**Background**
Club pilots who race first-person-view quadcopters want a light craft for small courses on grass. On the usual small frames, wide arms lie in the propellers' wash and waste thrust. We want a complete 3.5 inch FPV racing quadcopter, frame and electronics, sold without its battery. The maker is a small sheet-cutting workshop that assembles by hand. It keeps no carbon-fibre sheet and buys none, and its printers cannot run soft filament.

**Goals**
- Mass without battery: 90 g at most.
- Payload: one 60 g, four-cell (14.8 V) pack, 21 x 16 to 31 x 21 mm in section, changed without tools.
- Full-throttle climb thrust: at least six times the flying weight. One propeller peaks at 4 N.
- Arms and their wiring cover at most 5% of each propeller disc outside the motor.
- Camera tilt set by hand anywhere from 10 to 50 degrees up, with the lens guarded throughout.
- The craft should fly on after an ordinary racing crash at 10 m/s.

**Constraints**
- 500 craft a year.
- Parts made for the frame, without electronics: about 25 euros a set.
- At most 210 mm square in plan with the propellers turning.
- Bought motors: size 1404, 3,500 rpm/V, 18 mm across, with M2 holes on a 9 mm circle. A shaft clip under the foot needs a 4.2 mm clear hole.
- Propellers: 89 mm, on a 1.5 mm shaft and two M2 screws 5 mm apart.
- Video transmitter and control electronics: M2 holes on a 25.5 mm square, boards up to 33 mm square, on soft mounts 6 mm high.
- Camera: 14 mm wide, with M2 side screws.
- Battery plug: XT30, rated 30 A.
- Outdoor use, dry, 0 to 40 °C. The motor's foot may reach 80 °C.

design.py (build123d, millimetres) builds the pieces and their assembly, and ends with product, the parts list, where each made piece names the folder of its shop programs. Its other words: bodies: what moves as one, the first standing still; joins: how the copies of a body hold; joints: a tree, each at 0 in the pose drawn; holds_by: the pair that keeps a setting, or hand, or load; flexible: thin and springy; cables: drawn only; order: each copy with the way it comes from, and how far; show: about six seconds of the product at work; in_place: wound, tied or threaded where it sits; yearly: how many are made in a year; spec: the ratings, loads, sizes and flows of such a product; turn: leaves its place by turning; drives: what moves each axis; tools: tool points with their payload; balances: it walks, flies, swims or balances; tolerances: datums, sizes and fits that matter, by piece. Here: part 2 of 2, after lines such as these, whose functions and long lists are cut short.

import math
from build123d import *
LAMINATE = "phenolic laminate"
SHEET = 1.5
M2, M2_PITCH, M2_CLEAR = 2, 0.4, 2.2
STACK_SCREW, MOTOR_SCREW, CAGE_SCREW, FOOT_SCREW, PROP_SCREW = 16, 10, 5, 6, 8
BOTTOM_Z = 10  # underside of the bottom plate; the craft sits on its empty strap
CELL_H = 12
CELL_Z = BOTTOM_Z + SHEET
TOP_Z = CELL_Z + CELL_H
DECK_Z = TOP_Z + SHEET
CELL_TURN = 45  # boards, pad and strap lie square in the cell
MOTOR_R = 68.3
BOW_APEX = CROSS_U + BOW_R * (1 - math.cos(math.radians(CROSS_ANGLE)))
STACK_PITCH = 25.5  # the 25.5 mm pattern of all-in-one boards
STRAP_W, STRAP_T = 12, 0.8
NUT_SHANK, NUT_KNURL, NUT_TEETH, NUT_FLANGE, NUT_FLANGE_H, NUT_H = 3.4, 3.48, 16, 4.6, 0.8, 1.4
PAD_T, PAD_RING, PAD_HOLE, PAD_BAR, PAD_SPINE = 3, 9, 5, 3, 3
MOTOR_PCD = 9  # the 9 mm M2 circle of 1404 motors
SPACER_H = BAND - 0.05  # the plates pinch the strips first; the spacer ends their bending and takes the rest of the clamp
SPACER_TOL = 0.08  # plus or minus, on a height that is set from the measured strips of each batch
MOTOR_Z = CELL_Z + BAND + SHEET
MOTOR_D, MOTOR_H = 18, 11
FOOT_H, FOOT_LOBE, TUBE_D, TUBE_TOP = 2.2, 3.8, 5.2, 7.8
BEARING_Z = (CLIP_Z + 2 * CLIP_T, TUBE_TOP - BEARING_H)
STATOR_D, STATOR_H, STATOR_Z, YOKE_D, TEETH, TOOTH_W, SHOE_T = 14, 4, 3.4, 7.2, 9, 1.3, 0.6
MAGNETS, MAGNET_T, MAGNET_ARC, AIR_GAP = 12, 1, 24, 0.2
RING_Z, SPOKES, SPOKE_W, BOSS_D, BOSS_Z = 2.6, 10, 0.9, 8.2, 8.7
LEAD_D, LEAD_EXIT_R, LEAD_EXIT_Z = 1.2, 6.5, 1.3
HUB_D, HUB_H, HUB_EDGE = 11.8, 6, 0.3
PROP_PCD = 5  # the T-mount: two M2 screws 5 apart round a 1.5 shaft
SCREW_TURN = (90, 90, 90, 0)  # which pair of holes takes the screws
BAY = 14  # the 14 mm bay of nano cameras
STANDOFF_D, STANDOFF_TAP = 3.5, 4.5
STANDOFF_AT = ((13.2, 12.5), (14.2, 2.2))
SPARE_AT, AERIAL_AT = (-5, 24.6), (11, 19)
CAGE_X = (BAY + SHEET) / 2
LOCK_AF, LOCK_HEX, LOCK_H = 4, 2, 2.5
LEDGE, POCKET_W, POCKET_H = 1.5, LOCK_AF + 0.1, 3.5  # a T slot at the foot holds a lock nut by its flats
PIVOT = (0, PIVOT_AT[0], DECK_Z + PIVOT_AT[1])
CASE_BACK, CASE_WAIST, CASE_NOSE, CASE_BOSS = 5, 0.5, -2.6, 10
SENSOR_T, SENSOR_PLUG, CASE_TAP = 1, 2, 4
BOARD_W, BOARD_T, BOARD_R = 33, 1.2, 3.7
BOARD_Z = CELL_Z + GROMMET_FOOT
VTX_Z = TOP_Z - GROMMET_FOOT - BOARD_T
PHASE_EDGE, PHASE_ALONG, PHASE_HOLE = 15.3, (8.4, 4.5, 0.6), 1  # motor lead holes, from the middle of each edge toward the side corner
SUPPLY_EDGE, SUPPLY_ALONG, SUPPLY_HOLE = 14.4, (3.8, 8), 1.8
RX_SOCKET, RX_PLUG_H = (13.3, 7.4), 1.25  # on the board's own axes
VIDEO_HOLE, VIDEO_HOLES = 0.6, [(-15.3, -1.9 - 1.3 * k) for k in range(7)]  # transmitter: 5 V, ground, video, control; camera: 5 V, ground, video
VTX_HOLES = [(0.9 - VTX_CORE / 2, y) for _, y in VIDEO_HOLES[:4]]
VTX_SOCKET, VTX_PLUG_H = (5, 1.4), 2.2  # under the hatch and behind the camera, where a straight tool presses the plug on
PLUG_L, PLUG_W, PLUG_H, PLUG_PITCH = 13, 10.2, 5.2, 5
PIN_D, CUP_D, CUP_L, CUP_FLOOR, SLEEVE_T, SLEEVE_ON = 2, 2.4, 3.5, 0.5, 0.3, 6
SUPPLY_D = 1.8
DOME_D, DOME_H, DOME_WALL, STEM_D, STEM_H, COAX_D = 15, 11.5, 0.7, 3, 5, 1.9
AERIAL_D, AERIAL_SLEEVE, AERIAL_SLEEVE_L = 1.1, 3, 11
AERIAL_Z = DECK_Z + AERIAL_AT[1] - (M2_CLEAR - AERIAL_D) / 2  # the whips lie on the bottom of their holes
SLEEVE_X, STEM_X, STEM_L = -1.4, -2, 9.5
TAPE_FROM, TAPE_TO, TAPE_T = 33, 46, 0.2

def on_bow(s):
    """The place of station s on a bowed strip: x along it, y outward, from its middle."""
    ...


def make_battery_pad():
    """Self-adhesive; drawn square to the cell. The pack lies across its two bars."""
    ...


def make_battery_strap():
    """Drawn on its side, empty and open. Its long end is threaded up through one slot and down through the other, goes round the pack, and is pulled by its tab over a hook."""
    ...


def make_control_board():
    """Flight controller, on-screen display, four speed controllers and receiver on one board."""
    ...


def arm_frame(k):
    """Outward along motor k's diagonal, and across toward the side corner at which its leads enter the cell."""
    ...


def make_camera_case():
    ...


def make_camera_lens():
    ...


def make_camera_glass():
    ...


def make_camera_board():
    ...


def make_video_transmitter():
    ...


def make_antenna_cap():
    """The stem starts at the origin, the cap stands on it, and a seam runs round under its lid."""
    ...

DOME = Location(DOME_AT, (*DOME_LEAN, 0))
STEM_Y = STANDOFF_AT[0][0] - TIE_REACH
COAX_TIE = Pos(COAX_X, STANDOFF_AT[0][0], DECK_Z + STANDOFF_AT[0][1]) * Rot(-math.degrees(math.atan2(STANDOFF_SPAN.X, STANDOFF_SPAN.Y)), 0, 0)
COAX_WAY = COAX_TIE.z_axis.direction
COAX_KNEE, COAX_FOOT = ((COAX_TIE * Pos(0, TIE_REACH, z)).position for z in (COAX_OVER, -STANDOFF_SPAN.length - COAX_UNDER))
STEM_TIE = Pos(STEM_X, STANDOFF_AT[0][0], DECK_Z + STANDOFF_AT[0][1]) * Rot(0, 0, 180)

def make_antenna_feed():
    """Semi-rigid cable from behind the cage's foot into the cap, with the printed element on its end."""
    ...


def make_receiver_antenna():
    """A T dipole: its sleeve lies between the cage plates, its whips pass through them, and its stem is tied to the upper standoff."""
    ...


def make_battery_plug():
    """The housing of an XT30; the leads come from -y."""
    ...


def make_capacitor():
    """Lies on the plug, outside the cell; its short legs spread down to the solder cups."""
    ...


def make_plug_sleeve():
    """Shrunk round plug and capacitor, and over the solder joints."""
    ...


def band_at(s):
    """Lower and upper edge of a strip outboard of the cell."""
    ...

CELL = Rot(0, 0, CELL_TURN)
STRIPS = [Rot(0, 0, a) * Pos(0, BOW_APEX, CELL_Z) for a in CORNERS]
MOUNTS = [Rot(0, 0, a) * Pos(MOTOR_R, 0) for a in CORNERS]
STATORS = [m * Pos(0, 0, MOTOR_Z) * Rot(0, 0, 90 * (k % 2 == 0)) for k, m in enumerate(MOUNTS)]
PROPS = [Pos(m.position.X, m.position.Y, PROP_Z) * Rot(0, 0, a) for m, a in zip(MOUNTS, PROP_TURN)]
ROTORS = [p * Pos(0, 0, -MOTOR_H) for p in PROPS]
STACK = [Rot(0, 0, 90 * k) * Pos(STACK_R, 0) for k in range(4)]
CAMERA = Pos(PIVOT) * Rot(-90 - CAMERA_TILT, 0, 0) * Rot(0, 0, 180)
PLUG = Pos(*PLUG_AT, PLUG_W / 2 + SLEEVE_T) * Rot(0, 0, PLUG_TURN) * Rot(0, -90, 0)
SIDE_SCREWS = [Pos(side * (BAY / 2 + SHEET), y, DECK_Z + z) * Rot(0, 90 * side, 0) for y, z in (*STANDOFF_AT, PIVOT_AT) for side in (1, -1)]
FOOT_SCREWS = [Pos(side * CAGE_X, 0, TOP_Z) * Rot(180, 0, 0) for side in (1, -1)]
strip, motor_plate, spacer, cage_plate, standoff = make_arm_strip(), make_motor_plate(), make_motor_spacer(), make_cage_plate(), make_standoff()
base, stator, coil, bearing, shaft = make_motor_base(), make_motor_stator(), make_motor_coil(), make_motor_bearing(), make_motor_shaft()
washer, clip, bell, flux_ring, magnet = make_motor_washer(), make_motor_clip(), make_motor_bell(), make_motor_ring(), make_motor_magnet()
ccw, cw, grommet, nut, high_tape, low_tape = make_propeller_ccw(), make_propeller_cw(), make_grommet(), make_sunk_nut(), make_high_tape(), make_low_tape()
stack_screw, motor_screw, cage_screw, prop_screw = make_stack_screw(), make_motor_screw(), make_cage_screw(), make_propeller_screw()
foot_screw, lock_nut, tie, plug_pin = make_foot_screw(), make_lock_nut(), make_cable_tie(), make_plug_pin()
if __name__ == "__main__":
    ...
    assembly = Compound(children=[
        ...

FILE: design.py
        *[Pos(-BAY / 2, y, DECK_Z + z) * Rot(0, 90, 0) * standoff for y, z in STANDOFF_AT],  # Standoff
        CELL * Pos(0, 0, BOTTOM_Z - PAD_T) * make_battery_pad(),  # Battery pad-1
        Rot(0, 0, CELL_TURN - 90) * Pos(0, STRAP_W / 2) * Rot(90, 0, 0) * make_battery_strap(),  # Battery strap-1
        CELL * Pos(0, 0, BOARD_Z) * make_control_board(),  # Control board-1
        *[place * cw for place in PROPS[0::2]],  # Propeller CW
        *[place * ccw for place in PROPS[1::2]],  # Propeller CCW
        *[place * base for place in STATORS],  # Motor base
        *[place * stator for place in STATORS],  # Motor stator
        *[place * Rot(0, 0, 360 / TEETH * k) * coil for place in STATORS for k in range(TEETH)],  # Motor coil
        *[place * Pos(0, 0, z) * bearing for place in STATORS for z in BEARING_Z],  # Motor bearing
        *[place * shaft for place in ROTORS],  # Motor shaft
        *[place * washer for place in ROTORS],  # Motor washer
        *[place * clip for place in ROTORS],  # Motor clip
        *[place * bell for place in ROTORS],  # Motor bell
        *[place * flux_ring for place in ROTORS],  # Motor ring
        *[place * Rot(0, 0, 360 / MAGNETS * k) * magnet for place in ROTORS for k in range(MAGNETS)],  # Motor magnet
        CAMERA * make_camera_case(),  # Camera case-1
        CAMERA * make_camera_lens(),  # Camera lens-1
        CAMERA * make_camera_glass(),  # Camera glass-1
        CAMERA * make_camera_board(),  # Camera board-1
        CELL * Pos(0, 0, VTX_Z) * make_video_transmitter(),  # Video transmitter-1
        DOME * make_antenna_cap(),  # Antenna cap-1
        make_antenna_feed(),  # Antenna feed-1
        *[place * tie for place in (STEM_TIE, COAX_TIE)],  # Cable tie
        Pos(0, AERIAL_AT[0], AERIAL_Z) * make_receiver_antenna(),  # Receiver antenna-1
        PLUG * make_battery_plug(),  # Battery plug-1
        *[PLUG * Pos(side * PLUG_PITCH / 2, 0) * Rot(-90, 0, 0) * plug_pin for side in (-1, 1)],  # Plug pin
        PLUG * make_capacitor(),  # Capacitor-1
        PLUG * make_plug_sleeve(),  # Plug sleeve-1
        *[STRIPS[k] * high_tape for k in (1, 3)],  # High tape
        *[STRIPS[k] * low_tape for k in (0, 2)],  # Low tape
        *[place * Pos(0, 0, z) * Rot(flip, 0, 0) * grommet for z, flip in ((CELL_Z, 0), (TOP_Z, 180)) for place in STACK],  # Grommet
        *[place * Pos(0, 0, BOTTOM_Z) * nut for place in STACK],  # Sunk nut
        *[place * Pos(0, 0, DECK_Z) * stack_screw for place in STACK],  # Stack screw
        *[m * Pos(x * MOTOR_PCD / 2, 0, BOTTOM_Z) * Rot(180, 0, 0) * motor_screw for m in MOUNTS for x in (1, -1)],  # Motor screw
        *[place * cage_screw for place in SIDE_SCREWS],  # Cage screw
        *[place * foot_screw for place in FOOT_SCREWS],  # Foot screw
        *[Pos(side * CAGE_X, 0, DECK_Z + LEDGE) * lock_nut for side in (1, -1)],  # Lock nut
        *[p * Rot(0, 0, a) * Pos(x * PROP_PCD / 2, 0, HUB_H) * prop_screw for p, a in zip(PROPS, SCREW_TURN) for x in (1, -1)],  # Propeller screw
    ])


def copies(name, *numbers):
    return [f"{name}-{n}" for n in numbers]


def share(name, k, each):
    """The copies of a piece that belong to motor k."""
    return copies(name, *range(k * each + 1, (k + 1) * each + 1))


def thread(male, start, end):
    return {"male": male, "d": M2, "pitch": M2_PITCH, "from": list(start), "to": list(end)}


def button(length, lock=" with thread lock patch"):
    return {"bought": f"button head socket screw M2x{length}{lock}", "finish": "blackened steel", "material": "bolt steel 23MnB4",
            "grams": round(0.06 + 0.019 * length, 2), "threads": [thread(True, (0, 0, 0), (0, 0, -length))]}


def tapped(circle, z0, z1):
    return [thread(False, (x, y, z0), (x, y, z1)) for x, y in ((circle / 2, 0), (0, circle / 2), (-circle / 2, 0), (0, -circle / 2))]


def fixed_parts(k):
    return share("Motor base", k, 1) + share("Motor stator", k, 1) + share("Motor coil", k, TEETH) + share("Motor bearing", k, 2)


def turning_parts(k):
    return [f"Motor {part}-{k + 1}" for part in ("bell", "shaft", "washer", "clip", "ring")] + share("Motor magnet", k, MAGNETS)


def way(*points, body="frame"):
    """Places and headings of a cable; a point without a heading takes it from its neighbours."""
    spots = [Vector(p[0]) for p in points]
    ahead = [Vector(p[1]) if len(p) > 1 else (spots[i + 1] - spots[i]).normalized() + (spots[i] - spots[i - 1]).normalized() for i, p in enumerate(points)]
    return [[body, list(p), list(a.normalized())] for p, a in zip(spots, ahead)]


def seen(place, point, heading=None):
    """A point, and a heading, given in the frame of a place."""
    spot = (place * Pos(point)).position
    return (spot, (place * Pos(Vector(point) + Vector(heading))).position - spot) if heading else (spot,)


def motor_lead(k, i):
    """From the motor along the inner face of a strip, over or under the cell's wall, to its hole in the board."""
    out, across = arm_frame(k)
    high = k % 2
    end = 1 if high else -1
    at = lambda u, v, z: out * u + across * v + Vector(0, 0, z)

    def on_strip(s):
        place, level = on_bow(s) * Pos(0, -(SHEET + LEAD_D) / 2 - 0.05), lambda s: CELL_Z + sum(band_at(end * s)) / 2 + (i - 1) * LEAD_D
        return at(place.position.X, BOW_APEX + place.position.Y, level(s)), -at(place.x_axis.direction.X, place.x_axis.direction.Y, level(s + 1) - level(s))

    start = seen(STATORS[k] * Rot(0, 0, 135), (LEAD_EXIT_R, end * (1 - i) * LEAD_D, LEAD_EXIT_Z), (1, 0, 0))
    drop = at(MOTOR_R - 12, 4.8 + i * 1.1, MOTOR_Z - 0.4 + 0.7 * i)
    if high:
        wall, hole = at(BOW_APEX, 11.4 - 1.3 * i, CELL_Z + 7.1 + i), (at(PHASE_EDGE, PHASE_ALONG[i], BOARD_Z + BOARD_T), at(-0.3, -0.5, -0.8))
    else:
        wall, hole = at(BOW_APEX, 11.8 - 1.6 * i, CELL_Z + 1.4 + 0.3 * i), (at(PHASE_EDGE, PHASE_ALONG[i], BOARD_Z), at(-0.3, -0.7, 0.65))
    return {"d": LEAD_D, "finish": "black rubber", "through": way(start, (drop,), on_strip(TAPE_TO + 1), on_strip((TAPE_FROM + TAPE_TO) / 2), on_strip(TAPE_FROM - 1), on_strip(TAPE_FROM - 6), (wall,), hole)}


def battery_lead(i, colour):
    """20 AWG silicone wire, from its hole in the board out under the arch of the rear wall."""
    x, pin = SUPPLY_ALONG[i], (2 * i - 1) * PLUG_PITCH / 2
    return {"d": SUPPLY_D, "finish": INSULATION[colour], "through": way(
        seen(CELL, (x, SUPPLY_EDGE, BOARD_Z), (0, 0.85, -0.5)), seen(CELL, (x, BOW_APEX + 0.5, CELL_Z + 1.7)), seen(CELL, (x + 1.5, BOW_APEX + 7.5, BOTTOM_Z - 2 + 2 * i)),
        seen(PLUG, (pin, -CUP_L, 0), (0, 1, 0)), seen(PLUG, (pin, -CUP_FLOOR, 0), (0, 1, 0)))}


def camera_wire(i):
    """Down behind the camera in a loop that lets it tilt, forward under it, and through the front window to the control board."""
    x = (1 - i) * -1.25
    return {"d": 0.6, "finish": INSULATION["black"], "through": way(seen(CAMERA, (-x, -3, CASE_BACK + SENSOR_T + SENSOR_PLUG), (0, 0, 1)), body="camera") + way(
        ((x - 1, 3.5, DECK_Z + 4.5), BELOW), ((x / 2 - 2, -1, DECK_Z + 1.5), (-0.1, -1, 0)), ((x / 2 - 3, -9.5, DECK_Z + 1.5),), ((x / 2 - 3.6, -13.2, TOP_Z),),
        seen(CELL, (*VIDEO_HOLES[4 + i], BOARD_Z + BOARD_T), BELOW))}


def transmitter_wire(i, colour):
    return {"d": 0.6, "finish": INSULATION[colour], "through": way(
        seen(CELL, (*VIDEO_HOLES[i], BOARD_Z + BOARD_T), ABOVE), seen(CELL, (-12, VTX_HOLES[i][1], TOP_Z - 1.8), (1, 0, 0.3)), seen(CELL, (*VTX_HOLES[i], VTX_Z + BOARD_T), (0.5, 0, -0.9)))}


def put(names, side, travel):
    return {"put": names, "from": list(side), "travel": travel}


def motor_steps(k):
    """Two tips are drawn together into the lower plate, which their spring then holds until the screws are in. These are tightened to 0.06 N m over their patches' drag."""
    return [put([f"Motor plate-{k + 1}"], BELOW, 10), put([f"Motor spacer-{k + 1}"], ABOVE, 12), put([f"Motor plate-{k + 5}"], ABOVE, 10),
            put(fixed_parts(k) + turning_parts(k), ABOVE, 20), put(share("Motor screw", k, 2), BELOW, 15)]


ABOVE, BELOW = (0, 0, 1), (0, 0, -1)
THRUST = 4  # newtons from one propeller at its peak, on four cells
INSULATION = {"red": "#c8202a plastic", "black": "#1c1c1e plastic", "yellow": "#d8b020 plastic", "green": "#2a8a3c plastic"}
ROTOR_NAMES = ("rear left", "rear right", "front right", "front left")
PROP_NAMES = ("Propeller CW-1", "Propeller CCW-1", "Propeller CW-2", "Propeller CCW-2")
MOTOR = "brushless outrunner motor 1404, 3500 rpm/V, 14.8 V, 12 A peak"
FPV_CAMERA = "nano FPV camera 14 mm, 5 V 0.5 W"
ANTENNA = "capped circular video antenna 5.8 GHz, U.FL"
XT30 = "XT30 battery plug 30 A"
NYLON_PATCH = " with nylon thread lock patch"
CAMERA_PARTS = ["Camera case-1", "Camera lens-1", "Camera glass-1", "Camera board-1"]
CARBON = "#1e1e21 plastic"
PURPLE = "#6a1fc2 plastic"
SMOKE = "#3a4048 clear plastic"

product = {
    "name": "Fractal X-Bow FPV racing quadcopter",
    "yearly": 500,
    "pieces": {
        "Bottom plate": {"folder": "bottom_plate", "material": LAMINATE, "finish": CARBON},
        "Top plate": {"folder": "top_plate", "material": LAMINATE, "finish": CARBON},
        "Arm strip": {"folder": "arm_strip", "material": "FR4", "finish": CARBON, "flexible": True},
        "Motor plate": {"folder": "motor_plate", "material": LAMINATE, "finish": CARBON},
        "Cage plate": {"folder": "cage_plate", "material": LAMINATE, "finish": CARBON},
        "Motor spacer": {"folder": "motor_spacer", "material": "ABS", "finish": PURPLE},
        "Standoff": {"folder": "standoff", "material": "aluminium 6061-T6", "finish": "#3a2228 anodised aluminium",
                     "threads": [thread(False, (0, 0, 0), (0, 0, STANDOFF_TAP)), thread(False, (0, 0, BAY), (0, 0, BAY - STANDOFF_TAP))]},
        "Battery pad": {"folder": "battery_pad", "material": "rubber EPDM", "finish": "black rubber"},
        "Battery strap": {"folder": "battery_strap", "material": "TPU", "finish": PURPLE, "flexible": True},
        "Control board": {"folder": "control_board", "material": "FR4", "finish": "black plastic"},
        "Propeller CW": {"bought": "three-blade propeller 3.5 x 2.5 inch, T-mount, clockwise", "finish": SMOKE, "material": "PC", "grams": 1.3},
        "Propeller CCW": {"bought": "three-blade propeller 3.5 x 2.5 inch, T-mount, anticlockwise", "finish": SMOKE, "material": "PC", "grams": 1.3},
        "Motor base": {"bought": MOTOR, "finish": "black anodised aluminium", "material": "aluminium 7075-T6", "grams": 0.55, "threads": tapped(MOTOR_PCD, 0, FOOT_H)},
        "Motor stator": {"bought": MOTOR, "finish": "#4c7a34 paint", "material": "electrical steel M270-35A", "grams": 2.1},
        "Motor coil": {"bought": MOTOR, "finish": "copper", "material": "copper", "grams": 0.15},
        "Motor bearing": {"bought": MOTOR, "finish": "steel", "material": "bearing steel 100Cr6", "grams": 0.12},
        "Motor shaft": {"bought": MOTOR, "finish": "steel", "material": "stainless steel 420", "grams": 0.2},
        "Motor washer": {"bought": MOTOR, "finish": "brass", "material": "brass C260", "grams": 0.01},
        "Motor clip": {"bought": MOTOR, "finish": "blackened steel", "material": "spring steel", "grams": 0.01},
        "Motor bell": {"bought": MOTOR, "finish": "#8a7f64 anodised aluminium", "material": "aluminium 7075-T6", "grams": 0.6, "threads": tapped(PROP_PCD, MOTOR_H, BOSS_Z)},
        "Motor ring": {"bought": MOTOR, "finish": "blackened steel", "material": "mild steel S235", "grams": 1.6},
        "Motor magnet": {"bought": MOTOR, "finish": "nickel", "material": "neodymium magnet", "grams": 0.1},
        "Camera case": {"bought": FPV_CAMERA, "finish": "black plastic", "material": "ABS", "grams": 0.6,
                        "threads": [thread(False, (x * BAY / 2, 0, 0), (x * (BAY / 2 - CASE_TAP), 0, 0)) for x in (1, -1)]},
        "Camera lens": {"bought": FPV_CAMERA, "finish": "black plastic", "material": "ABS", "grams": 0.7},
        "Camera glass": {"bought": FPV_CAMERA, "finish": "#203830 clear glass", "material": "glass", "grams": 0.15},
        "Camera board": {"bought": FPV_CAMERA, "finish": "#b9a870 plastic", "material": "FR4", "grams": 0.55},
        "Video transmitter": {"bought": "analogue video transmitter 5.8 GHz, 5 V 2 W, 25.5 mm holes", "finish": "#20262a plastic", "material": "FR4", "grams": 1.6},
        "Antenna cap": {"bought": ANTENNA, "finish": "#25272c plastic", "material": "PC", "grams": 0.8},
        "Antenna feed": {"bought": ANTENNA, "finish": "copper", "material": "copper", "grams": 0.7},
        "Cable tie": {"bought": "cable tie 2 x 60", "finish": "black plastic", "material": "PA6", "grams": 0.05, "flexible": True},
        "Receiver antenna": {"bought": "T dipole antenna 2.4 GHz, U.FL", "finish": "#303034 rubber", "material": "PVC", "grams": 0.4, "flexible": True},
        "Battery plug": {"bought": XT30, "finish": "yellow plastic", "material": "PA6", "grams": 0.35},
        "Plug pin": {"bought": XT30, "finish": "brass", "material": "brass C360", "grams": 0.3},
        "Capacitor": {"bought": "solid polymer capacitor 220uF 25V 105 C, 20 milliohms, 3.5 A ripple, 6.3 x 11", "finish": "aluminium", "material": "aluminium 1050-H14", "grams": 0.5},
        "Plug sleeve": {"bought": "heat-shrink sleeve 16 mm with adhesive lining", "finish": "black plastic", "material": "PVC", "grams": 0.15, "flexible": True},
        "High tape": {"bought": "PVC insulating tape 13 mm", "finish": "black plastic", "material": "PVC", "grams": 0.06, "flexible": True},
        "Low tape": {"bought": "PVC insulating tape 13 mm, short wrap", "finish": "black plastic", "material": "PVC", "grams": 0.06, "flexible": True},
        "Grommet": {"bought": "silicone board grommet M2x6", "finish": "#3c2470 rubber", "material": "silicone", "grams": 0.07},
        "Sunk nut": {"bought": "knurled press nut M2", "finish": "zinc steel", "material": "mild steel S235", "threads": [thread(False, (0, 0, -NUT_FLANGE_H), (0, 0, NUT_H))]},
        "Stack screw": button(STACK_SCREW),
        # These pass through or run in ABS, which locking adhesive cracks: they are bought with a fused nylon patch (DIN 267-28) and fitted dry
        "Motor screw": button(MOTOR_SCREW, lock=NYLON_PATCH),
        "Cage screw": button(CAGE_SCREW, lock=NYLON_PATCH),
        "Foot screw": button(FOOT_SCREW, lock=""),
        "Lock nut": {"bought": "nylon-insert lock nut M2, 4 across flats, 2.5 high", "finish": "zinc steel", "material": "mild steel S235", "grams": 0.16,
                     "threads": [thread(False, (0, 0, 0), (0, 0, LOCK_H))]},
        "Propeller screw": {"bought": f"socket cap screw M2x{PROP_SCREW}{NYLON_PATCH}", "finish": "#5c463a steel", "material": "alloy steel 42CrMo4", "grams": 0.27,
                            "threads": [thread(True, (0, 0, 0), (0, 0, -PROP_SCREW))]},
    },
    "bodies": {
        "frame": ["Bottom plate-1"],
        "camera": CAMERA_PARTS + copies("Cage screw", 5, 6),
        **{f"{name} rotor": turning_parts(k) + [PROP_NAMES[k]] + share("Propeller screw", k, 2) for k, name in enumerate(ROTOR_NAMES)},
    },
    "joins": [
        *[[nut, "Bottom plate-1", "press"] for nut in copies("Sunk nut", 1, 2, 3, 4)],
        ["Capacitor-1", "Plug pin-1", "solder"], ["Capacitor-1", "Plug pin-2", "solder"],
        ["Cable tie-1", "Standoff-1", "tie"], ["Cable tie-1", "Receiver antenna-1", "tie"],
        ["Cable tie-2", "Standoff-1", "tie"], ["Cable tie-2", "Antenna feed-1", "tie"],
        # Pad, sleeve and tapes stick by their own adhesive
        ["Battery pad-1", "Bottom plate-1", "glue"], ["Plug sleeve-1", "Battery plug-1", "glue"],
        ["High tape-1", "Arm strip-2", "glue"], ["High tape-2", "Arm strip-4", "glue"], ["Low tape-1", "Arm strip-1", "glue"], ["Low tape-2", "Arm strip-3", "glue"],
    ],
    "joints": [
        *[{"name": name, "type": "hinge", "on": "frame", "moves": f"{name} rotor", "at": list(ROTORS[k].position), "axis": [0, 0, 1]} for k, name in enumerate(ROTOR_NAMES)],
        # The camera has no stops: it is set by hand, 10 to 50 degrees up as a rule, and its two screws clamp it between the cage plates
        {"name": "camera tilt", "type": "hinge", "on": "frame", "moves": "camera", "at": list(PIVOT), "axis": [-1, 0, 0], "holds_by": ["Cage plate-1", "Camera case-1"]},
    ],
    # Direct drive at 2.7 mN m/A: 5.5 A rated, 11 A peak, 35,000 rpm under load
    "drives": [{"joint": name, "by": [f"Motor stator-{k + 1}", f"Motor ring-{k + 1}"], "rated": 0.015, "peak": 0.03, "speed": 210000} for k, name in enumerate(ROTOR_NAMES)],
    "tools": [{"on": "Battery pad-1", "at": [0, 0, BOTTOM_Z - PAD_T], "payload_kg": 0.06}],  # the payload is the battery pack
    "balances": True,
    # Supply rails
    #   VBAT  14.8 V from a 4-cell pack at the XT30 plug, which carries the bulk capacitor: red and black lead to the control board, about 4 A in a hover.
    #         All of it passes a pair of shunts, by which the controller holds the sum to 30 A, the rating of plug and board. Any two motors can take their 11 A at once;
    #         a climb on all four gets 7.4 A and 3 N each. A surge clamp and a ceramic capacitor at each half bridge steady the rail.
    #   9 V   regulator on the control board, 0.1 A: the gate drivers
    #   5 V   converter on the control board, 1 A: two wires each to video transmitter and camera
    #   3.3 V regulator on the control board, 0.5 A, fed through diodes from 5 V or from USB: flight controller, inertial sensor, on-screen display and receiver
    #   3.3 V second regulator, fed from 5 V only: the speed controllers' four processors, which are off whenever their gate drivers are
    # Each motor has its own three-phase bridge on the board edge that faces it, and three leads; its rotor is sensed from their back EMF.
    # The camera's third wire takes its video to the board's on-screen display, the yellow one takes it on to the transmitter, and the green one sets the transmitter. Each antenna has its coaxial cable.
    # No fuse is drawn yet: the red battery lead must get one before release. As on all such craft there is no stop button: the display warns of a low pack, the radio arms the motors, loss of signal cuts them, and the plug isolates it.
    "cables": [
        *[motor_lead(k, i) for k in range(4) for i in range(3)],
        battery_lead(0, "red"), battery_lead(1, "black"),
        *[camera_wire(i) for i in range(3)],
        *[transmitter_wire(i, colour) for i, colour in enumerate(INSULATION)],
        {"d": COAX_D, "finish": "copper", "through": way((COAX_FOOT, -COAX_WAY), ((4.5, 15.5, TOP_Z - 1.1), (0, -1, -1)), ((4.3, 11.9, TOP_Z - 2.6), (-0.1, -1, 0)),
                                                         seen(CELL, (VTX_SOCKET[0] + 0.9, VTX_SOCKET[1] + 0.4, VTX_Z + BOARD_T + VTX_PLUG_H / 2), (-0.9, -0.4, 0)))},
        # The receiver's lead goes the long way round, through the hatch, so that it is plugged in before the board is slid up its screws
        {"d": AERIAL_D, "finish": "black rubber", "through": way(
            ((STEM_X, STEM_Y, AERIAL_Z - STEM_L), BELOW), ((-2.7, 7, DECK_Z + 1.5), (0.3, -0.3, -0.7)), ((2.7, 6.8, TOP_Z - 0.7), (1.4, 0.3, -0.1)),
            ((6.9, 10.5, TOP_Z - 3.1), (0.1, 0.7, -0.5)), seen(CELL, (*RX_SOCKET, BOARD_Z + BOARD_T + RX_PLUG_H), (-0.35, 0.9, -0.2)))},
    ],
    "order": [
        {"put": ["Bottom plate-1"]},
        put(copies("Sunk nut", 1, 2, 3, 4), BELOW, 6),
        put(["Battery pad-1"], BELOW, 8),
        {"put": ["Battery strap-1"], "in_place": "threaded"},
        # The four strips lock in a ring. Still flat, they are lapped in pairs; one pair is held askew and twisted into the other, which the laps' play and flared mouths allow
        {"group": "right pair", "steps": [{"put": ["Arm strip-1"]}, put(["Arm strip-2"], ABOVE, 20)]},
        {"group": "left pair", "steps": [{"put": ["Arm strip-3"]}, put(["Arm strip-4"], ABOVE, 20)]},
        {"group": "grid", "steps": [{"put": ["@right pair"]}, {**put(["@left pair"], (1, 0, 0), 120), "turn": {"at": [0, 0, CELL_Z + CELL_H / 2], "axis": [1, 0, 0], "angle": -40}}]},
        put(["@grid"], ABOVE, 20),
        *[step for k in range(4) for step in motor_steps(k)],
        {"group": "controller", "steps": [{"put": ["Control board-1"]}, put(copies("Grommet", 1, 2, 3, 4), BELOW, 8)]},
        {"group": "transmitter", "steps": [{"put": ["Video transmitter-1"]}, put(copies("Grommet", 5, 6, 7, 8), ABOVE, 8)]},
        # The stack is built on the top plate, where its screws pilot the boards, and every lead is soldered in the open; those that pass under an arch are threaded first
        {"group": "deck", "steps": [
            {"put": ["Top plate-1"]},
            put(copies("Cage plate", 1, 2), ABOVE, 10),
            put(["Lock nut-1"], (1, 0, 0), 6), put(["Lock nut-2"], (-1, 0, 0), 6),
            put(copies("Foot screw", 1, 2), BELOW, 8),
            put(copies("Standoff", 1, 2), (0, 1, 0), 20),
            put(copies("Cage screw", 1, 3), (1, 0, 0), 8), put(copies("Cage screw", 2, 4), (-1, 0, 0), 8),
            put(CAMERA_PARTS, (0, -1, 0), 30),
            put(["Cage screw-5"], (1, 0, 0), 8), put(["Cage screw-6"], (-1, 0, 0), 8),
            {"put": ["Receiver antenna-1"], "in_place": "threaded"}, {"put": ["Cable tie-1"], "in_place": "tied"},
            put(copies("Stack screw", 1, 2, 3, 4), ABOVE, 45),
            put(["@transmitter"], BELOW, 20), put(["@controller"], BELOW, 15)]},
        put(["@deck"], ABOVE, 20),
        put(["Antenna feed-1", "Antenna cap-1"], COAX_WAY, 20),  # its plug goes in by the rear window, and is pressed on through the hatch
        {"put": ["Cable tie-2"], "in_place": "tied"},
        {"put": copies("High tape", 1, 2) + copies("Low tape", 1, 2), "in_place": "wound"},
        {"group": "plug", "steps": [{"put": ["Battery plug-1"] + copies("Plug pin", 1, 2)}, put(["Capacitor-1"], PLUG.z_axis.direction, 8), put(["Plug sleeve-1"], PLUG.y_axis.direction, 20)]},
        put(["@plug"], PLUG.y_axis.direction, 10),
        put(list(PROP_NAMES), ABOVE, 12),
        put(copies("Propeller screw", *range(1, 9)), ABOVE, 12),
    ],
    "show": [
        {"move": {"camera tilt": 20}, "seconds": 1},
        {"move": {name: 2160 * (1 if k % 2 else -1) for k, name in enumerate(ROTOR_NAMES)}, "seconds": 4, "steady": True},
        {"move": {"camera tilt": 0}, "seconds": 1},
    ],
    "tolerances": {"Motor spacer": {"features": [{"at": [0, MOTOR_PCD / 2, SPACER_H], "place": SPACER_TOL}]}},
    "spec": {"grams": 83, "volts": 14.8, "mates": [["Control board-1", f"holes {STACK_PITCH}"], ["Motor base-1", f"PCD {MOTOR_PCD}"]],
             "loads": [{"on": "Motor base-1", "newtons": THRUST, "way": list(ABOVE), "at": list(STATORS[0].position)}]},
}
